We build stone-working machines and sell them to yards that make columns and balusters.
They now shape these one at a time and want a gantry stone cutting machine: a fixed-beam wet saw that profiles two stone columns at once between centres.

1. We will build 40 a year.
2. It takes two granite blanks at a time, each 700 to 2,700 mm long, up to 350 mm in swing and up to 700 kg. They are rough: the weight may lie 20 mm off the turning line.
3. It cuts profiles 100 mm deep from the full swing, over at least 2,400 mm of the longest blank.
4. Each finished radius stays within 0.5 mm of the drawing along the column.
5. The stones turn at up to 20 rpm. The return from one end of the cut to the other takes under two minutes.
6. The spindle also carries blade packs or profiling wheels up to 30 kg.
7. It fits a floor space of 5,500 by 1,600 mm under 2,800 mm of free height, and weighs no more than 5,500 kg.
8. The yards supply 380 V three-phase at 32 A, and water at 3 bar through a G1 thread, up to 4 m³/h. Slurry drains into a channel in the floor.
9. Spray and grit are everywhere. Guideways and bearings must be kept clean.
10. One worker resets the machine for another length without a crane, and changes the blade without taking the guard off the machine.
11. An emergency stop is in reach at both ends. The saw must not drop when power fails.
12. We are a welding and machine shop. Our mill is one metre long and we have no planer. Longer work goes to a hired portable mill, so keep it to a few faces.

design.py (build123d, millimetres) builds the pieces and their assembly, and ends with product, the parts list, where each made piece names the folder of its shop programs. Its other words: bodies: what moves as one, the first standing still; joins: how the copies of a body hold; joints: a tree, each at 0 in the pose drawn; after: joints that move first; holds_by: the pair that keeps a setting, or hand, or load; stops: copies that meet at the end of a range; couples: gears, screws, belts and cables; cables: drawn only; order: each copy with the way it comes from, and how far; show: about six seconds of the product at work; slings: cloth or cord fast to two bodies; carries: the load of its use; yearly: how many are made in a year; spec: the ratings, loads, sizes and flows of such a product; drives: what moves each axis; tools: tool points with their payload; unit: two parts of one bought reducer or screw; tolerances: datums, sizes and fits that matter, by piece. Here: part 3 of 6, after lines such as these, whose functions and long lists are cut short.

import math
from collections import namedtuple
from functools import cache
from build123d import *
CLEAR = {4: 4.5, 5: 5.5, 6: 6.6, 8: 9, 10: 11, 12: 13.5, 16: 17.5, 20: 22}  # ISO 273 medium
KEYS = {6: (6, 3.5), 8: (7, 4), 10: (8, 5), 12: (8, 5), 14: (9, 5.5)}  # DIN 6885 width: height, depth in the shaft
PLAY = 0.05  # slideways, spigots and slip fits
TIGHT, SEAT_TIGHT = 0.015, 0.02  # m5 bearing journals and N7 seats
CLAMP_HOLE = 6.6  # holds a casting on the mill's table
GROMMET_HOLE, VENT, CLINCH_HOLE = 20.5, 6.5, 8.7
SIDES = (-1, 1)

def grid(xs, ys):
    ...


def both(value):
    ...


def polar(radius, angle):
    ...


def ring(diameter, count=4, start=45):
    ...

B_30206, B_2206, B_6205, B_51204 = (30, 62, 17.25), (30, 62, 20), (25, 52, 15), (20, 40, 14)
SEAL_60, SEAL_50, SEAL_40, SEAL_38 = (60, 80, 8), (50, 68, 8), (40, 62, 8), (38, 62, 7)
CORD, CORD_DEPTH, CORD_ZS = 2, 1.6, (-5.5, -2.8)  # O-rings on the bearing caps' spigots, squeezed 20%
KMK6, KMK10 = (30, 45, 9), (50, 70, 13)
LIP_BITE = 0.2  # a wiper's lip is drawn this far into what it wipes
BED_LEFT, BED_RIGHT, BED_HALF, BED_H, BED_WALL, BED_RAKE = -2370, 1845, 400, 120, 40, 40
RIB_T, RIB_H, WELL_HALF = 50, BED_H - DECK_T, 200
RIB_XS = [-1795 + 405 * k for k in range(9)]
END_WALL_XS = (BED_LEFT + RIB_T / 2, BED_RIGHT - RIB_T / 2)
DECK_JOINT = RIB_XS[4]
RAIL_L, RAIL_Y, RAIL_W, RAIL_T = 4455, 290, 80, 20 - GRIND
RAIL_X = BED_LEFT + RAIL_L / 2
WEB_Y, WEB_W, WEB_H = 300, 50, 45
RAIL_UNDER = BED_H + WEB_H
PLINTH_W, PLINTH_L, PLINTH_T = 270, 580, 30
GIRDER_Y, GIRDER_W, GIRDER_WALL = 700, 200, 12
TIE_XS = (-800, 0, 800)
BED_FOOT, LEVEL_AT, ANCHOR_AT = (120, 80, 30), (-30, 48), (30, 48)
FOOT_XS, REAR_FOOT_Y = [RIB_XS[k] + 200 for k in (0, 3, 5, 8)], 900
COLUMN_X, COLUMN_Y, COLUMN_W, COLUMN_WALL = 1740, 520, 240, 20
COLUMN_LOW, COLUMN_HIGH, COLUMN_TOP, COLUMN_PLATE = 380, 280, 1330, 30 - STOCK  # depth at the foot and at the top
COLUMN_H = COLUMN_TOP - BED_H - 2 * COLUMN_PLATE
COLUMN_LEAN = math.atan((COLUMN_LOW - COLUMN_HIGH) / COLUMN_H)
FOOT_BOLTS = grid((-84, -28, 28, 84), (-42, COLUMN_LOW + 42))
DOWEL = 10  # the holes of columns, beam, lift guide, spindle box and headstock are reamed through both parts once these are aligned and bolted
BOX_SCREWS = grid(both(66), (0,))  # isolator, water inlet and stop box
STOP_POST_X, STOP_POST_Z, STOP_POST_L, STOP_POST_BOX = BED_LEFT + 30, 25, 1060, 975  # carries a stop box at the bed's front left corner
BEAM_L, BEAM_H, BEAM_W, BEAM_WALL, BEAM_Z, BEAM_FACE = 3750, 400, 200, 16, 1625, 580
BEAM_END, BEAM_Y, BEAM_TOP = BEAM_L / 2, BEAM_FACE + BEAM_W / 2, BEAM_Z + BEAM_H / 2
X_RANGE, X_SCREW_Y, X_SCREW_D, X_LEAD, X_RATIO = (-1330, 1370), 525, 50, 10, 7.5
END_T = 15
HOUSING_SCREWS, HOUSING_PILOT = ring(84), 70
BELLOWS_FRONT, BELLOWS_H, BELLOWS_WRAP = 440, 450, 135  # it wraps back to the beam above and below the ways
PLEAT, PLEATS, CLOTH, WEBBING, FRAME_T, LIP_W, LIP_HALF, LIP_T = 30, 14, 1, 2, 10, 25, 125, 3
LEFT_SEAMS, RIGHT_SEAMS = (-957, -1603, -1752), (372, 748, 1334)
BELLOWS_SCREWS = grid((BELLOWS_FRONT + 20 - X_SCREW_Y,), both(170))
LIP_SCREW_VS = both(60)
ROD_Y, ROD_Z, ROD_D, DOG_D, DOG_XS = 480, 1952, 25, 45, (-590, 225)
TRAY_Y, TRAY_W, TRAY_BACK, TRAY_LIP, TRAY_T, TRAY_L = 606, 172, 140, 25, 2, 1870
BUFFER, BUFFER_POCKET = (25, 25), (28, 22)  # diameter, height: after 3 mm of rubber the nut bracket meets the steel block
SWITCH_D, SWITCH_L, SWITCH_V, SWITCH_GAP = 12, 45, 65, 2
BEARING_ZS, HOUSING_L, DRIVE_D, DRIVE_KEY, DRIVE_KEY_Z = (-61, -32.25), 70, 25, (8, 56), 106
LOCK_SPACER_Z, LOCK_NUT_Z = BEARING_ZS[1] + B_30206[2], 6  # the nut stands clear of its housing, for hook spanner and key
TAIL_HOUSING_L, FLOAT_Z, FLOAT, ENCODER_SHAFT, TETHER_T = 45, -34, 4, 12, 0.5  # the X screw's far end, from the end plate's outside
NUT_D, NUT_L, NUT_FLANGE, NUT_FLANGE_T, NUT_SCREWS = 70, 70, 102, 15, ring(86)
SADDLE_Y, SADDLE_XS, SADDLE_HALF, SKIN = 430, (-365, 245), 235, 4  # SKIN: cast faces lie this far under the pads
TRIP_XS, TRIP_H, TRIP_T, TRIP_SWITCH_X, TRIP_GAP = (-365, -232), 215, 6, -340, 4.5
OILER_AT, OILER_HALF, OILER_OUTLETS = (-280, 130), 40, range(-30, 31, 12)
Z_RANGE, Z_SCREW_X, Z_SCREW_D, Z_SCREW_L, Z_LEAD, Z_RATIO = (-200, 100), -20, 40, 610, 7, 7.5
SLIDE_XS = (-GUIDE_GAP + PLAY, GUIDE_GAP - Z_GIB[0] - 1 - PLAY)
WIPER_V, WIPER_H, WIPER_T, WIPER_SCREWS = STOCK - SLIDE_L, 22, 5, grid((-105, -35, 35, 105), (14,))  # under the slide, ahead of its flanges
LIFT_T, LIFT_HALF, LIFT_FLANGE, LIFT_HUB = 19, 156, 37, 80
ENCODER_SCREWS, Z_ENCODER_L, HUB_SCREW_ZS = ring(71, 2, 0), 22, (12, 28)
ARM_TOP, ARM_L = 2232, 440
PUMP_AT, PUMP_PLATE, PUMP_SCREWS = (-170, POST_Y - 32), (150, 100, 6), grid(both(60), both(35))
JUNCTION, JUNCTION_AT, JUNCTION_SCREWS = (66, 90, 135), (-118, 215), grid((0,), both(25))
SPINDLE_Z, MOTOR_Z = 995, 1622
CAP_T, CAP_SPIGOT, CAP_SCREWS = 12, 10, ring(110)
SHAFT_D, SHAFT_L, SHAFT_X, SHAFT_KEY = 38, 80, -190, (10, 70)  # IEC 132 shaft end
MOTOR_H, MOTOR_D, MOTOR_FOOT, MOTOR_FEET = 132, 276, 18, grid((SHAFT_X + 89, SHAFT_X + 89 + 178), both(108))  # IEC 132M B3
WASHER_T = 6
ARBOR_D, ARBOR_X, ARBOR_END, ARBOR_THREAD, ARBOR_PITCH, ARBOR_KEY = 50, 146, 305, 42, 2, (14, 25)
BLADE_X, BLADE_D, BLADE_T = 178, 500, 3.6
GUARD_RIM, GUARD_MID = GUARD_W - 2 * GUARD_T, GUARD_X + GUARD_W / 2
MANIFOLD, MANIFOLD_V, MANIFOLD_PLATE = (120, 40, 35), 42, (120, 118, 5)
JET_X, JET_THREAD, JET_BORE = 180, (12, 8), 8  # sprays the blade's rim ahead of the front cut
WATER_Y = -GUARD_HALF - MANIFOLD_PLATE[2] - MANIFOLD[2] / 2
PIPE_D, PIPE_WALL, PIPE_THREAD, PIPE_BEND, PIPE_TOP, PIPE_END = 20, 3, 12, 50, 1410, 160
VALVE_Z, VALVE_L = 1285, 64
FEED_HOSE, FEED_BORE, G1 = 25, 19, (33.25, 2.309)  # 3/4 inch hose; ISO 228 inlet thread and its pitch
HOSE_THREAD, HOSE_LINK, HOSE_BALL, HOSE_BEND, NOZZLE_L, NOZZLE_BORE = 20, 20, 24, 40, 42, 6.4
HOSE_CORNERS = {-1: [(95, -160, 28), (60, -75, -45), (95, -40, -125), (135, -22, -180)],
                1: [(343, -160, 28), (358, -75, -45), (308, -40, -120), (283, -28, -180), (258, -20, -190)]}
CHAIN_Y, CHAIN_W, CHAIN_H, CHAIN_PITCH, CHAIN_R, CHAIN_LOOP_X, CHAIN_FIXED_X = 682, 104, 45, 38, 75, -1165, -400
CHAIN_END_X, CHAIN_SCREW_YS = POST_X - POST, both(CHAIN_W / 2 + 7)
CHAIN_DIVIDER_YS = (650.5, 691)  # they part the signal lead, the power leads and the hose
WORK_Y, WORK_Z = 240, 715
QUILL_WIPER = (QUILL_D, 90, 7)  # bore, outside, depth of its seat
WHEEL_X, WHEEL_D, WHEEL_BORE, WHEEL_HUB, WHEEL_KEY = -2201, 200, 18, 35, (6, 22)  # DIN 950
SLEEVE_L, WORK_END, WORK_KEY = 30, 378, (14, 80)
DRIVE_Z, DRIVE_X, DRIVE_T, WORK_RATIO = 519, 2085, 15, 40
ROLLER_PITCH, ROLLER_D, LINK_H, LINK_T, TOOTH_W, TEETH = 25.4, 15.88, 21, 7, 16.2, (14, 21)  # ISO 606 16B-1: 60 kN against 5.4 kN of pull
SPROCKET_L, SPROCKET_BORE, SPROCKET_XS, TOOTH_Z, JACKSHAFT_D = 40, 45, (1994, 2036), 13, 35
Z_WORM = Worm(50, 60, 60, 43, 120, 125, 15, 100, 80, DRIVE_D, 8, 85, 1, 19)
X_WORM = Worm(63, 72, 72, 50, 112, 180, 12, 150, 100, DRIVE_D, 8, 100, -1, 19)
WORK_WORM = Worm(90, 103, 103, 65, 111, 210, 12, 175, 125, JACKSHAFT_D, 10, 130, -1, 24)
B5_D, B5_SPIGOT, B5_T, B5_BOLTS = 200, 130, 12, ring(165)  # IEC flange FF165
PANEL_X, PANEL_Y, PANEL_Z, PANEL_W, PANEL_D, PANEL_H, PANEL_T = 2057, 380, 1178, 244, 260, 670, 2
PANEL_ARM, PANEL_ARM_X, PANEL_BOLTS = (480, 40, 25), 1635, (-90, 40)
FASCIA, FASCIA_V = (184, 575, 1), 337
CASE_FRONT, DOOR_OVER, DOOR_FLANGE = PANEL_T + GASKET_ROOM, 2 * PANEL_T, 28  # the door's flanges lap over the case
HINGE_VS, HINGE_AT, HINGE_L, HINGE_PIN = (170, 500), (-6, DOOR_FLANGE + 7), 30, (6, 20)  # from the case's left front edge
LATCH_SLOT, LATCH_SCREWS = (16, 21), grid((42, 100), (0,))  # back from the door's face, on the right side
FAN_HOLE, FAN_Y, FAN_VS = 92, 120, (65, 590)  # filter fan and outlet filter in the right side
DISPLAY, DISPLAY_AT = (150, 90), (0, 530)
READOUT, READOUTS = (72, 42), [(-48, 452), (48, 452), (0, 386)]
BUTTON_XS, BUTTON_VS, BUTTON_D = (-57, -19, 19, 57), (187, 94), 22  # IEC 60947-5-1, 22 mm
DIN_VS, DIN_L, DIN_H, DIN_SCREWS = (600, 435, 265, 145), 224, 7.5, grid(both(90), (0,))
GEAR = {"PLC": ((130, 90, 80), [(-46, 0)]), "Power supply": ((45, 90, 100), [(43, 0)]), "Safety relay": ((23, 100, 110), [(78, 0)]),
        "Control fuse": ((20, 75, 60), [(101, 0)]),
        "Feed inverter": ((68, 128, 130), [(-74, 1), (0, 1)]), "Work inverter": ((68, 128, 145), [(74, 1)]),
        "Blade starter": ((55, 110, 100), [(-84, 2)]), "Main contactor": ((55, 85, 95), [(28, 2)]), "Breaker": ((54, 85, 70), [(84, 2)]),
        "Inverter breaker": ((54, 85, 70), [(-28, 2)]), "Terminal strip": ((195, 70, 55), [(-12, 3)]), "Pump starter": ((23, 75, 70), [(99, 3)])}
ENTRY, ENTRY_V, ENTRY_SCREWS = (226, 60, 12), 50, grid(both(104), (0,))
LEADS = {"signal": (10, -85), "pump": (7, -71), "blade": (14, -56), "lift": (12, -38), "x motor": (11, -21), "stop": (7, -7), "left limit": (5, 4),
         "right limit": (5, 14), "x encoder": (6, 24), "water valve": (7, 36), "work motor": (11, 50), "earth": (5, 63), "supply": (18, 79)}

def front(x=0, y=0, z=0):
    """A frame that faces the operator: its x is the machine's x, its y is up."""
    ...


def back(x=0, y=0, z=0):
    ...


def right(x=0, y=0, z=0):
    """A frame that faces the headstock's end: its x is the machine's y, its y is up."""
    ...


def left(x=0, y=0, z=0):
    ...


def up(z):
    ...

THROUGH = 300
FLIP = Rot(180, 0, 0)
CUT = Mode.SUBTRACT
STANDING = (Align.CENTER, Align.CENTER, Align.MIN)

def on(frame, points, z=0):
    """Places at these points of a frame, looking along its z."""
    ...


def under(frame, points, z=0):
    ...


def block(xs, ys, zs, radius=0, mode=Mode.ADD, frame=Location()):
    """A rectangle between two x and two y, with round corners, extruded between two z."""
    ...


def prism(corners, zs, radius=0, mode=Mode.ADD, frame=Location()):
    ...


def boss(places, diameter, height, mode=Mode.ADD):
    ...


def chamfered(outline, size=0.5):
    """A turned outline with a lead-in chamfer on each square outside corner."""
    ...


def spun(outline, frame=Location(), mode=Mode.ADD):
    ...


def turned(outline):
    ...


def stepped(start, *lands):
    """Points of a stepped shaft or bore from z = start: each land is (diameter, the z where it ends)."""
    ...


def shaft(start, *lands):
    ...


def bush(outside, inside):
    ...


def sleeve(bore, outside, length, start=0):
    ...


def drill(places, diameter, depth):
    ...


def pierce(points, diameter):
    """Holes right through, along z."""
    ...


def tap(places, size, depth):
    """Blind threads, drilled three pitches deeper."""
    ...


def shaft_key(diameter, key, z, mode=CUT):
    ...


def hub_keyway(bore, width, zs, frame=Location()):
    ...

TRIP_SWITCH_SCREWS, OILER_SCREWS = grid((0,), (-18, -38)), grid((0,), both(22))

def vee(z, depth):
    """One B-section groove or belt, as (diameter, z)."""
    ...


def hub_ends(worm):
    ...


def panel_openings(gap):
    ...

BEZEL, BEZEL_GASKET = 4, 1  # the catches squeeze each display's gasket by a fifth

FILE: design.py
def make_panel_fascia():
    with BuildPart() as fascia:
        block(both(FASCIA[0] / 2), [FASCIA_V + v for v in both(FASCIA[1] / 2)], (0, FASCIA[2]), 4)
        panel_openings(1.2)
    return fascia.part


# ================================================================ standard parts
ACROSS_FLATS = {5: 8, 6: 10, 8: 13, 10: 16, 12: 18, 16: 24, 20: 30, ARBOR_THREAD: 65}
HEX_HEAD = {8: 5.3, 10: 6.4, 12: 7.5, 16: 10, 20: 12.5}
CAP_HEAD = {4: (7, 3), 5: (8.5, 4), 6: (10, 5), 8: (13, 6), 10: (16, 8), 12: (18, 10), 16: (24, 14)}  # diameter, key
BUTTON_HEAD = {5: (9.5, 2.75), 6: (10.5, 3.3)}
SMALL_KEY = {5: 3, 6: 4, 10: 6, 12: 8}
NUT_H = {5: 4.7, 6: 5.2, 10: 8.4, 12: 10.8}
WASHERS = {12: (13, 24, 2.5), 16: (17, 30, 3)}  # ISO 7089
SEALING_RING = (12.2, 18, 1.5)  # DIN 7603


def hexagon(across_flats, zs, mode=Mode.ADD, frame=Location()):
    prism(ring(across_flats * 2 / math.sqrt(3), 6, 0), zs, mode=mode, frame=frame)


def shank(size, length):
    return [(0, -length), (size - 1.2, -length), (size, 0.6 - length)]


def make_cap_screw(size, length):
    head, key = CAP_HEAD[size]
    with BuildPart() as screw:
        spun([*shank(size, length), (size, 0), (head, 0), (head, 0.9 * size), (0.9 * head, size), (0, size)])
        hexagon(key, (0.45 * size, size), CUT)
    return screw.part


def make_hex_bolt(size, length):
    with BuildPart() as bolt:
        spun([*shank(size, length), (size, 0), (0, 0)])
        hexagon(ACROSS_FLATS[size], (0, HEX_HEAD[size]))
    return bolt.part


def make_button_screw(size, length):
    head, height = BUTTON_HEAD[size]
    with BuildPart() as screw:
        spun([*shank(size, length), (size, 0), (head, 0), (head, 0.15 * height), (0.85 * head, 0.55 * height), (0.5 * head, height), (0, height)])
        hexagon(SMALL_KEY[size], (0.4 * height, height), CUT)
    return screw.part


def make_sunk_screw(size, length):
    with BuildPart() as screw:
        spun([*shank(size, length), (size, -0.62 * size), (2.24 * size, 0), (0, 0)])
        hexagon(SMALL_KEY[size], (-0.36 * size, 0), CUT)
    return screw.part


def make_set_screw(size, length):
    with BuildPart() as screw:
        spun([*shank(size, length), (size, 0), (0, 0)])
        hexagon(size / 2, (-size / 2, 0), CUT)
    return screw.part


def make_nut(size):
    with BuildPart() as nut:
        hexagon(ACROSS_FLATS[size], (0, NUT_H[size]))
        Hole(size / 2)
    return nut.part


def make_thin_nut(size):
    with BuildPart() as nut:
        hexagon(ACROSS_FLATS[size], (0, size / 2))
        Hole(size / 2)
    return nut.part


def make_handwheel_nut():
    with BuildPart() as nut:
        hexagon(ACROSS_FLATS[12], (0, NUT_H[12]))
        spun([(0, NUT_H[12]), (16.9, NUT_H[12]), (14.4, 14.4), (0, 14.4)])
        Hole(6)
    return nut.part


def make_clinch_nut():
    with BuildPart() as nut:
        spun(shaft(-0.9, (CLINCH_HOLE, 0), (11, 4)))
        Hole(3)
    return nut.part


def make_stud(size, length):
    with BuildPart() as stud:
        spun([*shank(size, length), (size, 0), (0, 0)], FLIP)
    return stud.part


def make_washer(size):
    with BuildPart() as washer:
        spun(sleeve(*size))
    return washer.part


def make_o_ring(bore):
    with BuildPart() as seal:
        Torus((bore - CORD) / 2, CORD / 2)
    return seal.part


def make_blanking_plug():
    with BuildPart() as plug:
        core, rib = CLAMP_HOLE - 0.4, CLAMP_HOLE + 0.3
        spun([(0, -10), *[point for z in (-10, -6) for point in ((core, z), (rib, z + 2), (core, z + 2))], (core, -2), (CLAMP_HOLE, -2), (CLAMP_HOLE, 0), (0, 0)])
    return plug.part


FITTING_L = 16


def make_oil_fitting():
    with BuildPart() as fitting:
        spun(shaft(-9, (8, 0), (9, FITTING_L)))
        hexagon(10, (0, 11))
        Hole(1.5)
        drill([up(FITTING_L)], 4.2, 12)
    return fitting.part


def make_dowel():
    with BuildPart() as dowel:
        spun(chamfered(shaft(0, (DOWEL, 40)), 1))
    return dowel.part


def make_key(key):
    with BuildPart() as part:
        shaft_key(2 * KEYS[key[0]][1], key, 0, Mode.ADD)
    return part.part


def make_lock_nut(size):
    bore, outside, width = size
    with BuildPart() as nut:
        spun([(bore, 0), (outside - 8, 0), (outside, 2), (outside, width), (bore, width)])
        for angle in range(0, 360, 90):
            block((outside / 2 - 2, outside), both(2.5), (0, width), mode=CUT, frame=Rot(0, 0, angle))
    return nut.part


def race(size):
    """Where a bearing's two rings part; its rollers or balls are left out"""
    return size[0] + 0.32 * (size[1] - size[0])


def make_inner_ring(size):
    with BuildPart() as inner:
        spun(sleeve(size[0], race(size), size[2]))
    return inner.part


def make_outer_ring(size):
    with BuildPart() as outer:
        turned(sleeve(race(size) + 0.1, size[1], size[2]))
    return outer.part


def make_shaft_washer(size):
    """A thrust bearing's turning ring, with its balls."""
    with BuildPart() as washer:
        turned(sleeve(size[0], size[1], 0.7 * size[2], 0.3 * size[2]))
    return washer.part


def make_housing_washer(size):
    with BuildPart() as washer:
        turned(sleeve(size[0] + 2, size[1], 0.3 * size[2], -0.1))
    return washer.part


def make_quill_wiper():
    bore, outside, width = QUILL_WIPER
    with BuildPart() as wiper:
        spun([(outside, 0), (outside, width), (bore + 4, width), (bore + 1, width + 3), (bore - 2 * LIP_BITE, width + 3), (bore + 1, width - 1), (bore + 3, 0)])
    return wiper.part


def make_way_wiper():
    with BuildPart() as wiper:
        prism([(2, 0), (WIPER_H, 0), (WIPER_H, WIPER_T), (4, WIPER_T), (-LIP_BITE, WIPER_T + 3)], (SLIDE_XS[0] + 0.5, SLIDE_XS[1] - 0.5), frame=right())
        pierce(WIPER_SCREWS, CLEAR[5])
    return wiper.part


def make_grease_nipple():
    with BuildPart() as nipple:
        spun([*shank(8, 6), (8, 0), (8, 3), (4.5, 5), (4.5, 6.5), (6.5, 8), (4, 10.5), (0, 10.5)])
        hexagon(9, (0, 3))
    return nipple.part


def make_lip_seal(size):
    bore, outside, width = size
    with BuildPart() as seal:
        spun([(outside, 0), (outside, width), (bore + 3, width), (bore, 3), (bore, 2), (bore + 5, 2), (bore + 7, width - 2), (outside - 5, width - 2), (outside - 5, 0)])
    return seal.part


def make_buffer():
    with BuildPart() as buffer:
        spun(chamfered(shaft(-12, (8, 0), BUFFER), 1))
    return buffer.part


# ================================================================ bought drives
X_SPAN = BEAM_L + 2 * END_T
SCREW_NECK, LOCK_THREAD = 38, (LOCK_NUT_Z - 1, LOCK_NUT_Z + 11)


def lead_screw(worm, start, *lands):
    shoulder, end = hub_ends(worm)
    with BuildPart() as screw:
        turned(shaft(start, *lands, (SCREW_NECK, BEARING_ZS[0]), (B_30206[0] + TIGHT, LOCK_SPACER_Z), (B_30206[0] - PLAY, LOCK_NUT_Z - 3),
                     (27, LOCK_THREAD[0]), (KMK6[0], LOCK_THREAD[1]), (28, shoulder), (DRIVE_D - 0.02, end - 1)))
        shaft_key(DRIVE_D, DRIVE_KEY, DRIVE_KEY_Z)
        tap([up(end - 1)], 12, 28)
    return screw.part


def make_x_screw():
    shoulder = -X_SPAN - FLOAT_Z
    return lead_screw(X_WORM, -X_SPAN - 22, (ENCODER_SHAFT, shoulder - B_2206[2]), (B_2206[0] - 0.02, shoulder + FLOAT), (SCREW_NECK, shoulder + 16), (X_SCREW_D, -76))


def make_z_screw():
    return lead_screw(Z_WORM, -Z_SCREW_L, (Z_SCREW_D, -108))


def make_lead_nut(screw):
    with BuildPart() as nut:
        turned(bush(stepped(-NUT_L / 2, (NUT_D - PLAY, NUT_L / 2), (NUT_FLANGE, NUT_L / 2 + NUT_FLANGE_T)), stepped(-NUT_L / 2, (screw + 0.2, NUT_L / 2 + NUT_FLANGE_T))))
        pierce(NUT_SCREWS, CLEAR[8])
    return nut.part


def motor_face(worm):
    """Where a reducer takes its motor; z points into the reducer along the worm."""
    return Plane((worm.hand * worm.face, -worm.centres, worm.reach), (0, 1, 0), (-worm.hand, 0, 0)).location


def wheel_lands(worm, gap):
    hub, rim = worm.bore + 18, 0.2 * worm.centres + 10 * gap
    start, end = hub_ends(worm)
    return start, (hub + gap, worm.reach - rim), (1.56 * worm.centres + 20 * gap, worm.reach + rim), (hub + gap, end)


def worm_lands(worm, gap):
    quill = worm.shaft + 14
    return 4, (quill + gap, 2 * worm.shaft + 8 + 10 * gap), (0.44 * worm.centres - 0.4 + 30 * gap, worm.face + 25 + 10 * gap), (17 + gap, worm.face + worm.half - 8 + 10 * gap)


def motor_key(shaft_d):
    return 6 if shaft_d < 22 else 8


def make_reducer(worm):
    face, zs = motor_face(worm), [worm.reach + z for z in both(worm.width)]
    with BuildPart() as case:
        block(both(worm.half), (-1.62 * worm.centres, worm.back), zs, 12)
        spun([(0, 0), (worm.flange, 0), (worm.flange, worm.flange_t), (worm.neck + 10, worm.flange_t), (worm.neck, worm.flange_t + 8), (worm.neck, zs[1] + 3), (0, zs[1] + 3)])
        spun([(0, 0), (B5_D, 0), (B5_D, B5_T), (120, B5_T), (62, worm.face - worm.half + 2), (0, worm.face - worm.half + 2)], face)
        boss([face * up(worm.face)], 0.85 * worm.centres, worm.half + 3)
        drill([face * up(worm.face + worm.half + 3)], 0.7 * worm.centres, 4)  # the worm's sunk end cap
        for z in (-0.6, 0, 0.6):  # cooling grooves
            block([-worm.hand * (worm.half + x) for x in both(4)], (-0.45 * worm.centres, worm.back - 16), [worm.reach + z * worm.width + w for w in both(7)], mode=CUT)
        pierce(grid((worm.hand * (13 - worm.half),), (worm.back - 13, 13 - 1.62 * worm.centres)), 9)
        boss([up(0)], worm.bore + 30, zs[0] - 1, CUT)
        boss([up(0)], *((HOUSING_PILOT, 5) if worm is Z_WORM else (100, 9)), CUT)
        boss([face], B5_SPIGOT, 4, CUT)
        spun(shaft(*wheel_lands(worm, 0.1)), mode=CUT)
        spun(shaft(*worm_lands(worm, 0.1)), face, CUT)
        boss(on(face, B5_BOLTS), 10, B5_T, CUT)
        boss(on(up(0), ring(worm.bolts)), 8 if worm is Z_WORM else CLEAR[10], worm.flange_t, CUT)
    return case.part


def make_worm_wheel(worm):
    start, *lands = wheel_lands(worm, 0)
    with BuildPart() as wheel:
        spun(bush(stepped(start, *lands), stepped(start, (worm.bore, lands[-1][1]))))
        hub_keyway(worm.bore, worm.key, (start, lands[-1][1]))
    return wheel.part


def make_worm(worm):
    with BuildPart() as part:
        spun(shaft(*worm_lands(worm, 0)))
        boss([up(0)], worm.shaft, 2 * worm.shaft + 4, CUT)
        hub_keyway(worm.shaft, motor_key(worm.shaft), (0, 2 * worm.shaft + 4))
    return part.part


# Flange motors: body diameter, length, shaft
X_MOTOR, Z_MOTOR, WORK_MOTOR = (156, 255, X_WORM.shaft), (156, 310, Z_WORM.shaft), (176, 295, WORK_WORM.shaft)
TERMINAL_Z, TERMINAL_H = -110, 45


def rotor_lands(motor, gap):
    return 25 - motor[1] - 10 * gap, (20 + gap, -175 - 10 * gap), (0.45 * motor[0] + 10 * gap, -70 + 10 * gap), (25 + gap, 0)


def make_flange_motor(motor):
    diameter, length, _ = motor
    with BuildPart() as stator:
        spun([(0, -length), (diameter - 24, -length), (diameter, 12 - length), *stepped(-190, (diameter, -189), (diameter - 22, -58), (110, -B5_T), (B5_D, 0), (B5_SPIGOT - PLAY, 3.5)), (0, 3.5)])
        with BuildSketch(Plane.XY.offset(-186)):
            with PolarLocations(diameter / 2 - 7, 19, 45, 285):
                Rectangle(14, 3)
        extrude(amount=124)
        block((diameter / 2 - 30, diameter / 2 + TERMINAL_H), both(36), [TERMINAL_Z + z for z in both(42)], 6)
        drill(on(up(0), B5_BOLTS), CLEAR[10], B5_T)
        spun(shaft(*rotor_lands(motor, 0.1), (30, 4)), mode=CUT)
    return stator.part


def make_flange_rotor(motor):
    end, key = motor[2], motor_key(motor[2])
    with BuildPart() as rotor:
        turned(shaft(*rotor_lands(motor, 0), (end - 0.02, 2 * end + 2)))
        shaft_key(end, (key, 2 * end - 8), end + 2, Mode.ADD)
    return rotor.part


def saw_rotor_lands(gap):
    return (40 + gap, -110 - 10 * gap), (134 + 10 * gap, 50 + 10 * gap), (40 + gap, 170 + 10 * gap)


SAW_TERMINAL = (-145, -38)


def make_saw_motor():
    with BuildPart() as stator:
        spun([(0, SHAFT_X + 2), (86, SHAFT_X + 2), (86, -177), (150, -177), (206, -168), (224, -150), (224, 88), (260, 88), (260, 185), (250, 199), (228, 205), (0, 205)])
        with BuildSketch(Plane.XY.offset(-145)):
            with PolarLocations(MOTOR_D / 2 - 15, 23, 70, 230):
                Rectangle(30, 5)
        extrude(amount=217)
        boss(on(up(-172), ring(214, 4, 0)), 22, 30)
        for side in SIDES:
            for zs in ((-122, -88), (45, 84)):
                prism([(60, side * 60), (MOTOR_H, side * 78), (MOTOR_H, side * 90), (60, side * 80)], zs)
            block((MOTOR_H - MOTOR_FOOT, MOTOR_H), (side * 82, side * 135), (-122, 98))
        block(both(55), (-186, -95), SAW_TERMINAL, 10)
        block(both(58), (-190, -172), (SAW_TERMINAL[0] - 3, SAW_TERMINAL[1] + 3), 4)
        block((105, MOTOR_D / 2 + 1), both(15), (-72, -10), frame=Rot(0, 0, 230))  # rating plate
        boss([Rot(0, 0, angle) * right(128, 0, 98) for angle in (55, 145, 235)], 10, 6)  # the fan cowl's screws
        boss([left(-105, 0, -25)], 30, 42)
        with Locations((-MOTOR_D / 2 - 24, 0, -25)):
            Torus(17, 5, rotation=(90, 0, 0))
        drill([right(MOTOR_H, v, x) for x, v in MOTOR_FEET], CLEAR[10], MOTOR_FOOT)
        with BuildSketch(Plane.XY.offset(205)):
            with PolarLocations(65, 24):
                Rectangle(70, 6)
        extrude(amount=-6, mode=CUT)
        spun(shaft(SHAFT_X, *saw_rotor_lands(0.1)), mode=CUT)
    return stator.part


def make_saw_rotor():
    with BuildPart() as rotor:
        turned(shaft(SHAFT_X - SHAFT_L, (SHAFT_D - 0.02, SHAFT_X), *saw_rotor_lands(0)))
        shaft_key(SHAFT_D, SHAFT_KEY, SHAFT_X - SHAFT_L / 2)
        tap([up(SHAFT_X - SHAFT_L) * FLIP], 12, 26)
    return rotor.part


def make_belt():
    span = MOTOR_Z - SPINDLE_Z
    section = [(d / 2, z) for d, z in vee(0, 11)]
    with BuildPart() as belt:
        for wheel, way in ((Location(), 1), (Pos(0, span) * Rot(0, 0, 180), -1)):
            with BuildSketch(Plane(wheel * Plane.XZ.location), mode=Mode.PRIVATE) as cut:
                Polygon(*section, align=None)
            extrude(cut.sketch, span, dir=(0, way, 0))
            revolve(cut.sketch, Axis(wheel.position, (0, 0, -1)), 180)
    return belt.part

def make_blade():
    with BuildPart() as blade:
        spun(sleeve(ARBOR_D, BLADE_D - 10, BLADE_T))
        spun(sleeve(BLADE_D - 24, BLADE_D, BLADE_T + 1, -0.5))
        with PolarLocations(BLADE_D / 2, 36):
            Box(40, 4, 20, mode=CUT)
    return blade.part


def pitch_radius(teeth):
    return ROLLER_PITCH / 2 / math.sin(math.pi / teeth)


def hub_radius(teeth):
    return pitch_radius(teeth) - LINK_H / 2


def make_sprocket(teeth):
    with BuildPart() as sprocket:
        with BuildSketch(Plane.XY.offset(TOOTH_Z - TOOTH_W / 2)):
            Circle(pitch_radius(teeth) + 5.5)
            with PolarLocations(pitch_radius(teeth) + 5, teeth):
                SlotCenterToCenter(10, ROLLER_D + 0.4, mode=CUT)
        extrude(amount=TOOTH_W)
        Cylinder(hub_radius(teeth), SPROCKET_L, align=STANDING)
        Hole(SPROCKET_BORE / 2)
        hub_keyway(SPROCKET_BORE, WORK_KEY[0], (0, SPROCKET_L))
        drill([right(hub_radius(teeth), 0, SPROCKET_SET_Z)], 8, hub_radius(teeth))
    return sprocket.part


SPROCKET_SET_Z = 31
CHAIN_SPAN = math.hypot(WORK_Y, WORK_Z - DRIVE_Z)


def make_roller_chain():
    """The inner and outer plates are drawn as one band on each side, with rollers on the free runs"""
    small, large = (pitch_radius(teeth) for teeth in TEETH)
    lean = math.degrees(math.asin((large - small) / CHAIN_SPAN))
    runs = [(Vector(polar(small, side * (90 + lean))), Vector(polar(1, side * lean))) for side in SIDES]
    with BuildPart() as chain:
        for z in (-TOOTH_W / 2 - 0.3 - LINK_T, TOOTH_W / 2 + 0.3):
            with BuildSketch(Plane.XY.offset(z)):
                for grow, mode in ((LINK_H / 2, Mode.ADD), (-LINK_H / 2, CUT)):
                    a, b = Vector(polar(small + grow, 90 + lean)), Vector(CHAIN_SPAN, 0) + polar(large + grow, 90 + lean)
                    with BuildLine():
                        Line(a, b)
                        ThreePointArc(b, (CHAIN_SPAN + large + grow, 0), (b.X, -b.Y))
                        Line((b.X, -b.Y), (a.X, -a.Y))
                        ThreePointArc((a.X, -a.Y), (-small - grow, 0), a)
                    make_face(mode=mode)
            extrude(amount=LINK_T)
        with Locations(*[start + way * (ROLLER_PITCH * k) for start, way in runs for k in range(2, 11)]):
            Cylinder(ROLLER_D / 2, TOOTH_W + 1)
    return chain.part


def make_handwheel():
    with BuildPart() as wheel:
        spun([(WHEEL_BORE, 0), (36, 0), (42, WHEEL_HUB), (WHEEL_BORE, WHEEL_HUB)])
        with BuildSketch(Plane.XZ):
            with Locations((WHEEL_D / 2 - 8, WHEEL_HUB - 2)):
                SlotOverall(18, 16, rotation=90)
        revolve(axis=Axis.Z)
        boss([Rot(0, 0, angle) * Pos(13, 0, 18) * Rot(0, 78, 0) for angle in (50, 170, 290)], 11, 80)
        hub_keyway(WHEEL_BORE, WHEEL_KEY[0], (0, WHEEL_HUB))
    return wheel.part


KNOB_STUD = 55


def make_clamp_knob():
    with BuildPart() as knob:
        spun([(0, 0), (8, 0), (10, 1), (10, KNOB_STUD), (18, KNOB_STUD), (20, 66), (34, 76), (34, 84), (24, 90), (0, 90)])
    return knob.part


# ================================================================ bellows, drag chain and water
def pleat(inset, width, reach=0):
    """The bellows' C-shaped section, which wraps over both ways."""
    def line(i):
        return [(BELLOWS_WRAP + reach, BELLOWS_H / 2 - i), (i, BELLOWS_H / 2 - i), (i, i - BELLOWS_H / 2), (BELLOWS_WRAP, i - BELLOWS_H / 2)]
    return [*line(inset), *reversed(line(inset + width))]


def bellows_stations(side):
    """The middles of both flanges and of the three seams between them, counted from the saddle."""
    start = SADDLE_XS[side > 0]
    return [side * FRAME_T / 2, *[x - start for x in (LEFT_SEAMS, RIGHT_SEAMS)[side > 0]], side * (BEAM_END - FRAME_T / 2) - start]


def make_bellows(side):
    stations = bellows_stations(side)
    with BuildPart() as bellows:
        for a, b in zip(stations, stations[1:]):
            for fold in range(2 * PLEATS + 1):
                with BuildSketch(Plane.XY.offset(a + side * FRAME_T / 2 + (b - a - side * FRAME_T) * fold / (2 * PLEATS))):
                    Polygon(*pleat(PLEAT * (fold % 2), 2 * CLOTH), align=None)
        loft(ruled=True, clean=False)
    return bellows.part


def make_bellows_binding(side):
    """The webbing that binds each two sections together, on the tape that limits their stretch."""
    stations = bellows_stations(side)
    with BuildPart() as binding:
        for z in stations[1:-1]:
            prism(pleat(-WEBBING, WEBBING), (z - FRAME_T / 2, z + FRAME_T / 2))
        block((BELLOWS_WRAP - 25, BELLOWS_WRAP), (BELLOWS_H / 2, BELLOWS_H / 2 + WEBBING), (stations[0] + side * FRAME_T / 2, stations[-1] - side * FRAME_T / 2))
    return binding.part


def bellows_flange(z):
    prism(pleat(-WEBBING, PLEAT + 6, 14), (z - FRAME_T / 2, z + FRAME_T / 2))


def make_bellows_inner_flange(side):
    lip = SADDLE_Y + SKIN - BELLOWS_FRONT
    with BuildPart() as flange:
        bellows_flange(bellows_stations(side)[0])
        block((lip - LIP_T, 0), both(LIP_HALF), (0, side * FRAME_T))
        block((lip - LIP_T, lip), both(LIP_HALF), (0, -side * LIP_W))
        drill([left(lip - LIP_T, v, -side * LIP_W / 2) for v in LIP_SCREW_VS], CLEAR[6], LIP_T)
    return flange.part


def flange_holes(side):
    return on(Pos(X_SCREW_Y - BELLOWS_FRONT, 0, bellows_stations(side)[-1] - FRAME_T / 2), BELLOWS_SCREWS)


def make_bellows_outer_flange(side):
    with BuildPart() as flange:
        bellows_flange(bellows_stations(side)[-1])
        boss(flange_holes(side), 6, FRAME_T, CUT)
    return flange.part


CHAIN_Z = BEAM_TOP + TRAY_T + CHAIN_H / 2
CHAIN_TAB = 4


@cache
def chain_path():
    """The chain's middle line as (x, height), from its fixed end in the tray to the arm on the slide."""
    centre, knee = Vector(CHAIN_LOOP_X, CHAIN_Z + CHAIN_R), Vector(CHAIN_END_X - 32, ARM_TOP + CHAIN_H / 2)
    reach = knee - centre
    leave = centre + polar(CHAIN_R, math.degrees(math.atan2(reach.Y, reach.X) + math.acos(CHAIN_R / reach.length)))
    with BuildLine(mode=Mode.PRIVATE) as path:
        Line((CHAIN_FIXED_X + 12, CHAIN_Z), (CHAIN_LOOP_X, CHAIN_Z))
        ThreePointArc((CHAIN_LOOP_X, CHAIN_Z), centre - (CHAIN_R, 0), leave)
        Polyline(leave, knee, (CHAIN_END_X + 12, knee.Y))
    return path.wire()


def make_drag_chain():
    path = chain_path()
    count = round(path.length / CHAIN_PITCH)
    zero = Vector(CHAIN_FIXED_X, CHAIN_Z)
    pins = [path.position_at(k / count) - zero for k in range(count + 1)]
    links = [Pos((a + b) / 2) * Rot(0, 0, math.degrees(math.atan2((b - a).Y, (b - a).X))) for a, b in zip(pins, pins[1:])]
    edges = [[pin + path.tangent_at(k / count).rotate(Axis.Z, 90) * (side * CHAIN_H / 2) for k, pin in enumerate(pins)] for side in SIDES]
    with BuildPart() as chain:
        with BuildSketch(*[Plane.XY.offset(z) for z in (-CHAIN_W / 2, CHAIN_W / 2 - 7)]):
            Polygon(*edges[0], *reversed(edges[1]), align=None)
            with Locations(*pins[1:-1]):
                Circle(7, mode=CUT)
        extrude(amount=7, dir=(0, 0, 1))
        with Locations(*[link * Pos(0, side * (CHAIN_H / 2 - 3.5)) for link in links for side in SIDES]):
            Box(14, 3, CHAIN_W - 7)
        with Locations(*[link * up(CHAIN_Y - y) for link in links[::2] for y in CHAIN_DIVIDER_YS]):
            Box(10, CHAIN_H - 7, 2)
        for end in (Vector(), Vector(CHAIN_END_X, ARM_TOP + CHAIN_H / 2) - zero):
            block(both(11), (-CHAIN_H / 2, CHAIN_TAB - CHAIN_H / 2), both(CHAIN_W / 2 + 14), frame=Pos(end))
            drill([Pos(end) * front(0, -CHAIN_H / 2, z) for z in CHAIN_SCREW_YS], CLEAR[6], CHAIN_TAB)
    return chain.part


def make_valve_body():
    with BuildPart() as valve:
        hexagon(27, both(VALVE_L / 2))
        spun(chamfered(shaft(-17, (38, 17)), 3))
        hexagon(32, (-VALVE_L / 2, -19))  # union nut
        boss([front()], 18, 28)
        block((4, 9), (-36, -26), (-14, 0))  # the lever's stop
        Sphere(13.1, mode=CUT)
        Hole(PIPE_D / 2 - PIPE_WALL)
        drill([up(VALVE_L / 2), up(-VALVE_L / 2) * FLIP], PIPE_D, PIPE_THREAD + 2)
        boss([front()], 8, 28, CUT)
    return valve.part


def make_valve_ball():
    with BuildPart() as ball:
        Sphere(13, rotation=(0, 90, 0))
        boss([front(0, -10)], 7.9, 32)
        block((-88, 9), (-43, -38), both(9), 2)
        drill([right(15)], PIPE_D - 2 * PIPE_WALL, 30)
    return ball.part


UNION_L = 36


def make_hose_union():
    with BuildPart() as union:
        spun(chamfered(shaft(-PIPE_THREAD, (30, UNION_L)), 1))
        for zs in ((-PIPE_THREAD + 1, 2), (16, UNION_L - 2)):
            hexagon(32, zs)
        Hole(PIPE_D / 2 - PIPE_WALL)
        drill([up(UNION_L)], FEED_HOSE + 0.4, 24)
        boss([up(-PIPE_THREAD)], PIPE_D, PIPE_THREAD + 2, CUT)
    return union.part


NIPPLE_L, NIPPLE_THREAD, HOSE_BORE = 12, 12, 12
HOSES = {side: Pos(GUARD_MID + side * MANIFOLD[0] / 2, WATER_Y, SPINDLE_Z + MANIFOLD_V) for side in SIDES}


@cache
def hose_joints(side):
    """The frame at each joint of a nozzle hose, counted from its port, with z along the next link."""
    socket, ball, elbow = (Vector(side * (NIPPLE_L + out), 0) for out in (0, HOSE_BALL / 2 + 1, HOSE_BALL / 2 + HOSE_BEND + 3))
    with BuildLine(mode=Mode.PRIVATE) as line:
        FilletPolyline(ball, elbow, *[Vector(x, y, SPINDLE_Z + v) - HOSES[side].position for x, y, v in HOSE_CORNERS[side]], radius=HOSE_BEND)
    count = round(line.wire().length / HOSE_LINK)
    points = [socket, *(line.wire().position_at(k / count) for k in range(count + 1))]
    links = [b - a for a, b in zip(points, points[1:])]
    return [Plane(at, z_dir=link).location for at, link in zip(points, links + links[-1:])]


def make_hose_nipple():
    with BuildPart() as nipple:
        spun(shaft(-NIPPLE_THREAD, (HOSE_THREAD, 0), (22, NIPPLE_L)))
        hexagon(24, (0, 9))
        Hole(HOSE_BORE / 2)
    return nipple.part


def make_nozzle_hose(side):
    """Its ball joints are set by hand and hold by their own friction; drawn as one solid"""
    joints = hose_joints(side)
    links = [(a, (b.position - a.position).length) for a, b in zip(joints, joints[1:])]
    with BuildPart() as hose:
        with Locations(*joints[1:-1]):
            Sphere(HOSE_BALL / 2)
        for joint, length in links:
            with Locations(joint):
                Cone(10.5, 8.5, length, align=STANDING)
        for joint, length in links:
            boss([joint], HOSE_BORE, length, CUT)
        with Locations(*joints[1:-1]):
            Sphere(HOSE_BORE / 2 + 1, mode=CUT)
    return hose.part


def make_nozzle():
    with BuildPart() as nozzle:
        spun([(HOSE_BORE, 0), (22, 0), (26, 6), (24, 16), (14, NOZZLE_L), (NOZZLE_BORE, NOZZLE_L)])
    return nozzle.part


def make_rim_jet():
    with BuildPart() as jet:
        spun([*shank(*JET_THREAD), (JET_THREAD[0], 0), (0, 0)])
        hexagon(14, (0, 4.5))
        Hole(JET_BORE / 2)
    return jet.part


# ================================================================ bought electrics
def make_x_encoder():
    """It rides on the screw's end; a thin spring arm to one screw keeps it from turning."""
    with BuildPart() as encoder:
        turned([*stepped(0, (30, 3), (50, 32)), (0, 32), (0, 26), (22.1, 26), (22.1, 0)])
        block((12, 50), both(7.5), (0, TETHER_T), 2, frame=Rot(0, 0, 45))
        pierce(HOUSING_SCREWS[:1], CLEAR[8])
        boss([back(0, 0, HUB_SCREW_ZS[0])], 5, 25, CUT)  # for the key of the hub's set screw
    return encoder.part


def make_x_encoder_hub():
    with BuildPart() as hub:
        spun(sleeve(ENCODER_SHAFT + PLAY, 22, 29, -4))
        boss([back(0, 0, HUB_SCREW_ZS[0])], 4, 11, CUT)
    return hub.part


def make_z_encoder():
    with BuildPart() as encoder:
        turned(sleeve(48.1, LIFT_HUB - 1, Z_ENCODER_L))
        pierce(ENCODER_SCREWS, CLEAR[4])
    return encoder.part


def make_z_encoder_hub():
    with BuildPart() as hub:
        spun(sleeve(SCREW_NECK + PLAY, 48, Z_ENCODER_L + 10, 1))
        boss([back(0, 0, HUB_SCREW_ZS[1])], 4, 24, CUT)
    return hub.part


def make_limit_switch():
    with BuildPart() as switch:
        turned(shaft(-SWITCH_L, (SWITCH_D, 0)))
    return switch.part


def make_trip_switch():
    with BuildPart() as switch:
        block(both(12), (-48, 12), (0, 20), 3)
        boss([FLIP], 16, ROD_Y - DOG_D / 2 - TRIP_GAP - (SADDLE_Y + SKIN - TRIP_T))
        pierce(TRIP_SWITCH_SCREWS, CLEAR[5])
    return switch.part


def make_oil_distributor():
    with BuildPart() as oiler:
        block(both(12), both(OILER_HALF), (0, 14), 3)
        boss([back(0, OILER_HALF, 7), *[right(12, v, 7) for v in OILER_OUTLETS]], 10, 12)
        pierce(OILER_SCREWS, CLEAR[5])
    return oiler.part


PUMP_AXIS = 58


def make_oil_pump():
    axis = right(0, 0, PUMP_AXIS)
    with BuildPart() as pump:
        block(both(70), both(45), (0, 10), 6)
        spun([(0, -182), (84, -182), (102, -172), *stepped(-135, (102, -134), (88, -68), (106, -20), (64, 70), (40, 86)), (0, 86)], axis)
        with BuildSketch(Plane(axis * up(-131))):
            with PolarLocations(46, 16):
                Rectangle(10, 3)
        extrude(amount=60)
        block((-22, 55), both(40), (8, 112), 10)
        spun([(0, 110), (38, 110), (38, 150), (22, 166), (0, 166)], Pos(34, 0))
        boss(on(up(0), PUMP_SCREWS), 6, 10, CUT)
    return pump.part


def make_junction_box():
    width, depth, height = JUNCTION
    with BuildPart() as box:
        block(both(width / 2), (0, height), both(depth / 2), 6, frame=front())
        block(both(width / 2 - 5), (5, height - 5), (depth / 2, depth / 2 + 4), 4, frame=front())
        boss(on(up(0), JUNCTION_SCREWS), 6, 13, CUT)
    return box.part


def wall_box(width, height, depth):
    block(both(BOX_SCREWS[1][0] + 10), both(15), (0, 4), 5)
    block(both(width / 2), both(height / 2), (0, depth), 8)
    pierce(BOX_SCREWS, CLEAR[6])


ISOLATOR = (110, 200, 90)


def make_isolator():
    _, height, depth = ISOLATOR
    with BuildPart() as isolator:
        wall_box(*ISOLATOR)
        block(both(42), (30, 85), (depth, depth + 8), 4)  # lid over the residual-current breaker
        boss([Pos(0, -40, depth)], 56, 8)
        block(both(7), (-72, -8), (depth + 8, depth + 30), 4)
        boss([front(0, -height / 2, 52)], 64, 72)  # IEC 60309 inlet, 32 A
        drill([front(0, -height / 2 - 72, 52)], 57, 45)
        boss(on(front(0, -height / 2 - 27, 52), ring(30, 5, 90)), 6, 38)
    return isolator.part


INLET_AXIS, INLET_HALF = back(0, 0, 30), 85


def make_water_inlet():
    with BuildPart() as inlet:
        wall_box(50, 110, 50)
        boss([up(50)], 40, 45)
        spun(shaft(-INLET_HALF, (41, 0), (35, INLET_HALF)), INLET_AXIS)
        spun(shaft(-INLET_HALF, (G1[0], 20 - INLET_HALF), (FEED_BORE, INLET_HALF - 24), (FEED_HOSE + 0.4, INLET_HALF)), INLET_AXIS, CUT)
    return inlet.part


def make_stop_box():
    with BuildPart() as box:
        wall_box(70, 70, 42)
        spun([(0, 42), (24, 42), (24, 52), (40, 54), (40, 62), (26, 67), (0, 67)])
    return box.part


DOOR_GRIP = PANEL_T + FASCIA[2]
CONTACT_BLOCK = [(0, -48), *stepped(-48, (20, -14), (BUTTON_D, 0))]


def make_push_button():
    with BuildPart() as button:
        turned([*CONTACT_BLOCK, *stepped(0, (29, 8), (23, 12)), (0, 12)])
    return button.part


def make_stop_button():
    with BuildPart() as button:
        spun([*CONTACT_BLOCK, *stepped(0, (29, 8), (20, 18)), (42, 20), (42, 28), (28, 34), (0, 34)])
    return button.part


def make_speed_knob():
    with BuildPart() as knob:
        spun([*CONTACT_BLOCK, (32, 0), (32, 4), (22, 5), (19, 22), (0, 22)])
    return knob.part


def make_button_nut():
    with BuildPart() as nut:
        spun(sleeve(BUTTON_D, 29, 6))
    return nut.part


def instrument(size, depth, grip=DOOR_GRIP, gasket=BEZEL_GASKET):
    block(both(size[0] / 2), both(size[1] / 2), (0.8 * gasket, 5), 3)
    block(both(size[0] / 2 - BEZEL), both(size[1] / 2 - BEZEL), (-depth, gasket))
    for side in SIDES:  # spring catches behind the sheet
        x = size[0] / 2 - BEZEL
        prism([(side * x, -grip), (side * (x + 0.8), -grip), (side * x, -grip - 6)], both(5), frame=front())
        block((side * (x - 3), side * (x - 1.2)), both(size[1] / 2), (-depth, -1), mode=CUT)


def make_bezel_gasket(size):
    with BuildPart() as gasket:
        block(both(size[0] / 2), both(size[1] / 2), (0, BEZEL_GASKET), 3)
        block(both(size[0] / 2 - BEZEL), both(size[1] / 2 - BEZEL), (0, BEZEL_GASKET), mode=CUT)
    return gasket.part


def make_text_display():
    with BuildPart() as display:
        instrument(DISPLAY, 40)
        block((-56, 34), (-12, 30), (4, 5), 2, CUT)
        with Locations(*on(up(5), [*grid(range(-50, 40, 20), (-29,)), *grid((55,), (-29, -5, 19))])):
            Box(14, 12, 1.5, align=STANDING)
    return display.part


def make_display_glass():
    with BuildPart() as glass:
        block((-56, 34), (-12, 30), (4, 5), 2)
    return glass.part


def make_readout():
    with BuildPart() as readout:
        instrument(READOUT, 45)
        block(both(26), both(11), (4, 5), 2, CUT)
    return readout.part


def make_readout_glass():
    with BuildPart() as glass:
        block(both(26), both(11), (4, 5), 2)
    return glass.part


FAN_DEPTH, FILTER_DEPTH = 45, 9


def make_panel_filter(depth):
    with BuildPart() as louvre:
        instrument([FAN_HOLE - 0.4 + 2 * BEZEL] * 2, depth, PANEL_T, 0)
        with GridLocations(0, 7, 1, 11):
            Box(76, 4, THROUGH, mode=CUT)
    return louvre.part


def make_hinge_pin():
    """The lower half of a lift-off hinge, with the web by which it is welded to the case."""
    with BuildPart() as half:
        turned(shaft(-HINGE_L, (10, 0), (HINGE_PIN[0] - 0.1, HINGE_PIN[1])))
        block((0, -HINGE_AT[0]), both(2), (-HINGE_L, 0))
    return half.part


def make_hinge_socket():
    with BuildPart() as half:
        turned(shaft(0, (10, HINGE_L)))
        block((0, -HINGE_AT[0] - DOOR_OVER + PANEL_T), (DOOR_FLANGE - HINGE_AT[1], 0), (0, HINGE_L))
        boss([up(0)], HINGE_PIN[0], HINGE_PIN[1] + 2, CUT)
    return half.part


def make_door_latch():
    """Its hook pulls on the slot in the door's flange, and its lever lies past centre; drawn shut as one solid"""
    (first, _), (second, _) = LATCH_SCREWS
    with BuildPart() as latch:
        block((first - 8, second + 8), both(11), (0, PANEL_T), 3)
        block((first + 9, second - 9), both(10), (PANEL_T, 13), 3)
        for side in SIDES:
            block((LATCH_SLOT[1] - 3, first + 20), (side * 7, side * 10), (DOOR_OVER + 2, DOOR_OVER + 5))
        block((LATCH_SLOT[1] - 3, LATCH_SLOT[1]), both(7), (1, DOOR_OVER + 5))
        pierce(LATCH_SCREWS, CLEAR[6])
    return latch.part


def make_din_rail():
    half = [(13.5, 0), (13.5, DIN_H - 1), (17.5, DIN_H - 1), (17.5, DIN_H), (12.5, DIN_H), (12.5, 1)]
    with BuildPart() as rail:
        prism([*half, *[(-y, z) for y, z in reversed(half)]], both(DIN_L / 2), frame=right())
        pierce(DIN_SCREWS, CLEAR[5])
    return rail.part


def make_switchgear(name):
    width, height, depth = GEAR[name][0]
    with BuildPart() as unit:
        block(both(width / 2), both(height / 2), (-3, 0.7 * depth), 2)
        block(both(width / 2 - 1), both(height / 2 - 14), (0, depth), 2)
        block(both(width), both(17.55), (-1.05, 0), mode=CUT)
        block(both(width), both(16.9), (-3, 0), mode=CUT)
        for y in (-17.55, -20.3):  # the spring catch
            block(both(width), (y, y + 1), (-3 * (y < -20), 16), mode=CUT)
        with Locations(up(0.7 * depth)):
            with GridLocations(10, height - 14, int(width // 10) - 1, 2):
                Cylinder(2.3, 8, mode=CUT)
    return unit.part


def make_earth_tag():
    with BuildPart() as tag:
        block((-6, 20), both(6), (0, 1), 4)
        boss([right(10, 0, 3.2)], 6, 10)
        Hole(CLEAR[6] / 2)
    return tag.part


def make_cable_entry():
    with BuildPart() as entry:
        block(both(ENTRY[0] / 2), both(ENTRY[1] / 2), (-ENTRY[2], 0), 6)
        pierce(ENTRY_SCREWS, CLEAR[5])
        for diameter, x in LEADS.values():
            pierce([(x, 0)], diameter + 0.4)
    return entry.part


def make_grommet(wall):
    hole = GROMMET_HOLE
    with BuildPart() as grommet:
        spun(bush([(hole - 2, -wall - 4), (hole + 1.4, -wall), *stepped(-wall, (hole, 0), (hole + 8, 4))], stepped(-wall - 4, (11.2, 4))))
    return grommet.part


# ================================================================ putting it together
# Each step below places its copies, gives them their body and notes their joins, in the order of assembly.
# The bolts in the shafts' ends, the set screws and all screws of the saw head are set with thread-locking compound, and the water and oil
# threads with sealant; neither is drawn
# The rings of a taper or cylindrical roller bearing are pressed on one by one, though they share a step here
PLACES, BODIES, JOINS, STANDARD = {}, {"frame": []}, [], {}
UP, DOWN, FRONT, BACK, LEFT, RIGHT = (0, 0, 1), (0, 0, -1), (0, -1, 0), (0, 1, 0), (-1, 0, 0), (1, 0, 0)
NORMS = {"Cap screw": "ISO4762", "Hex bolt": "ISO4017", "Button screw": "ISO7380", "Sunk screw": "ISO10642", "Set screw": "ISO4026"}
TWINS = ("front", "rear")


def last(name):
    return f"{name}-{len(PLACES[name])}"


def way_of(place, local=UP):
    return [round(v, 4) + 0.0 for v in (place * Pos(*local)).position - place.position]


def put(name, places, way, travel, body="frame", **joins):
    """One step. A join's word names the copies that each new copy is joined to."""
    names = []
    for place in places if isinstance(places, list) else [places]:
        PLACES.setdefault(name, []).append(place)
        names.append(last(name))
        JOINS.extend([last(name), other, kind] for kind, others in joins.items() for other in others)
    BODIES.setdefault(body, []).extend(names)
    return {"put": names, "from": list(way), "travel": travel}


def together(*steps):
    """The parts of one bought unit."""
    return {**steps[0], "put": [name for step in steps for name in step["put"]]}


def group(name, way, travel, *steps):
    return [{"group": name, "steps": list(steps)}, {"put": ["@" + name], "from": list(way), "travel": travel}]


def screws(kind, size, length, places, body="frame", travel=0):
    name = f"{kind} M{size}x{length}"
    STANDARD[name] = {"bought": f"{NORMS[kind]} M{size}x{length}"}
    return put(name, places, way_of(places[0]), travel or length, body)


def one_by_one(step):
    return [{**step, "put": [name]} for name in step["put"]]


def along(step, *moves):
    return {"put": step["put"], "path": [list(move) for move in moves]}


def in_place(step, how):
    return {"put": step["put"], "in_place": how}


def nuts(size, places, body):
    STANDARD[f"Nut M{size}"] = {"bought": f"ISO4032 M{size}"}
    return put(f"Nut M{size}", places, way_of(places[0]), 25, body)


def standard(name, norm, places, body="frame", travel=20, **joins):
    STANDARD[name] = {"bought": norm}
    return put(name, places, way_of(places[0]), travel, body, **joins)


def washered_bolts(size, length, places, body="frame"):
    return [standard(f"Washer M{size}", f"ISO7089 M{size}", places, body), screws("Hex bolt", size, length, [place * up(WASHERS[size][2]) for place in places], body)]


def clinch_nuts(places, sheet, body="frame"):
    return standard("Clinch nut", "CLINCH M6", places, body, press=[sheet])


def studs(size, length, places, sheet):
    return {**standard(f"Stud M{size}x{length}", f"STUD M{size}x{length}", places, press=[sheet]), "from": way_of(places[0], DOWN)}


def earth_stud(outside, sheet):
    tag = outside * up(PANEL_T)
    return [studs(6, 12, [outside], sheet), put("Earth tag", tag, way_of(tag), 30), nuts(6, [tag * up(1)], "frame")]


def earth_screw(place, body="frame"):
    return [put("Earth tag", place, way_of(place), 20, body), screws("Button screw", 6, 12, [place * up(1)], body)]


def dowels(places, pressed_in, body="frame"):
    STANDARD["Dowel"] = {"bought": f"ISO2338 {DOWEL}x40"}
    return put("Dowel", [place * up(-19) for place in places], way_of(places[0]), 50, body, press=[pressed_in])


def key(size, frame, diameter, z, body):
    name = f"Key {size[0]}x{size[1]}"
    STANDARD[name] = {"bought": f"parallel key DIN 6885 A {size[0]} x {KEYS[size[0]][0]} x {size[1]}", "material": "steel C45", "finish": "steel"}
    return put(name, frame * Pos(diameter / 2 - KEYS[size[0]][1], 0, z), way_of(frame, RIGHT), 10, body)


def bearing(name, place, way, travel, fixed, turning, housing=None, journal=None):
    return together(put(f"{name} outer", place, way, travel, fixed, press=[housing] if housing else []),
                    put(f"{name} inner", place, way, travel, turning, press=[journal] if journal else []))


def gear_motor(axis, worm, frame, fixed, turning, flange_screws):
    face, rotor = frame * motor_face(worm), f"{axis.lower()} rotor"
    parts = together(put(f"{axis} reducer", frame, UP, 50, fixed), put(f"{axis} worm wheel", frame, UP, 0, turning), put(f"{axis} worm", face, UP, 0, rotor),
                     put(f"{axis} motor", face, UP, 0, fixed), put(f"{axis} rotor", face, UP, 0, rotor))
    return [*group(f"{axis.lower()} gear motor", way_of(frame), 200, parts, *one_by_one(screws("Hex bolt", 10, 25, under(face, B5_BOLTS, -B5_T), fixed))),
            *one_by_one(screws(*flange_screws, fixed))]


def shaft_end(end, body):
    return [put("End washer", end, way_of(end), 20, body), screws("Hex bolt", 12, 30, [end * up(WASHER_T)], body)]


def screw_seal(frame, way, travel, body, housing):
    return put("Lip seal 38", frame * up(SEAL_38[2] - HOUSING_L) * FLIP, way, travel, body, press=[housing])


def sealed_cap(name, bore, seal, place, body, travel):
    cap, size = put(name, place, UP, 50, body), f"{bore - 2 * CORD}x{CORD}"
    return group(last(name).lower(), way_of(place), travel, cap,
                 put(f"Lip seal {seal[0]}", place * up(CAP_T - seal[2]), way_of(place), 20, body, press=[last(name)]),
                 standard(f"O-ring {size}", f"ORING {size}", [place * up(sum(CORD_ZS) / 2) * FLIP], body))


def bed_steps():
    decks, walls, wells = ["Left deck-1", "Right deck-1"], ["Bed wall-1", "Bed wall-2"], ["Well wall-1", "Well wall-2"]
    steps = [put("Well wall", on(Pos((BED_LEFT + BED_RIGHT) / 2, 0), grid((0,), both(WELL_HALF + BED_WALL / 2))), UP, 150),
             put("Bed rib", on(up(0), grid(RIB_XS, (0,))), UP, 150, weld=wells),
             put("Bed end", on(up(0), grid(END_WALL_XS, (0,))), UP, 150, weld=wells),
             put("Bed wall", [front(BED_LEFT, y) for y in both(BED_HALF - BED_WALL / 2)], UP, 150, weld=["Bed end-1", "Bed end-2"]),
             *[put(name[:-2], Pos(DECK_JOINT, 0, RIB_H), UP, 50, weld=[*walls, *wells]) for name in decks],
             put("Rail web", [Pos(BED_LEFT, y, BED_H) for y in both(WEB_Y)], UP, 50, weld=decks)]
    for k, side in enumerate(SIDES, 1):
        steps += [put(f"{TWINS[k - 1].title()} bed rail", Pos(RAIL_X, side * RAIL_Y, RAIL_UNDER), UP, 50, weld=[f"Rail web-{k}"]),
                  put("Plinth wall", [Pos(side * COLUMN_X + x, BED_HALF + PLINTH_L / 2) for x in both((PLINTH_W - BED_WALL) / 2)], BACK, 50, weld=walls[1:]),
                  put("Plinth", Pos(side * COLUMN_X, COLUMN_Y, BED_H), UP, 50, weld=[walls[1], f"Plinth wall-{2 * k - 1}", f"Plinth wall-{2 * k}"])]
    steps += [put("Rear girder", right(0, GIRDER_Y, BED_H / 2), UP, 150, weld=["Plinth wall-2", "Plinth wall-3"]),
              put("Bed tie", [Pos(x, BED_HALF, BED_H / 2) for x in TIE_XS], UP, 150, weld=[walls[1], "Rear girder-1"]),
              put("Post pad", front(STOP_POST_X, -BED_HALF, STOP_POST_Z), FRONT, 50, weld=walls[:1])]
    for side, well, plinth in zip(SIDES, wells, ("Plinth wall-1", "Plinth wall-4")):
        steps += [put("Bed foot", [Pos(x, side * WELL_HALF) * Rot(0, 0, 90 + 90 * side) for x in FOOT_XS], UP, 150, weld=[well]),
                  put("Bed foot", Pos(side * (COLUMN_X + PLINTH_W / 2), REAR_FOOT_Y) * Rot(0, 0, -90 * side), UP, 150, weld=[plinth])]
    return group("bed", UP, 100, *steps, screws("Hex bolt", 20, 55, [foot * Pos(*LEVEL_AT, 55) for foot in PLACES["Bed foot"]]))


def column_wall(side):
    """The outside of a column's outer wall, with x toward the back."""
    return right(side * (COLUMN_X + COLUMN_W / 2), COLUMN_Y, BED_H + COLUMN_PLATE)


def column_steps(k, side):
    x, z, foot = side * COLUMN_X, BED_H + COLUMN_PLATE, [f"Column foot-{k}"]
    base, outer, reach = Pos(x, COLUMN_Y, BED_H), ("Column left side", "Column right side")[k - 1], side * (COLUMN_W - COLUMN_WALL) / 2
    walls = [f"Column front-{k}", f"Column inner side-{k}", f"{outer}-1"]
    steps = [put("Column foot", base, UP, 50),
             put("Column front", front(x, COLUMN_Y, z), UP, 50, weld=foot),
             put("Column inner side", right(x - reach, COLUMN_Y, z), (-side, 0, 0), 50, weld=[*foot, walls[0]]),
             put(outer, right(x + reach, COLUMN_Y, z), (side, 0, 0), 50, weld=[*foot, walls[0]]),
             put("Column back", front(x, COLUMN_Y + COLUMN_HIGH - 3, z + COLUMN_H) * Rot(math.degrees(COLUMN_LEAN), 0, 0), BACK, 150, weld=walls[1:]),
             put("Column cap", Pos(x, COLUMN_Y, COLUMN_TOP), UP, 50, weld=walls)]
    if side > 0:
        steps.append(put("Panel arm", Pos(PANEL_ARM_X, COLUMN_Y - PANEL_ARM[1] / 2, PANEL_Z), FRONT, 50, weld=walls[:1]))
    return [*group(f"column {k}", UP, 100, *steps), screws("Hex bolt", 20, 55, on(base, FOOT_BOLTS, COLUMN_PLATE))]
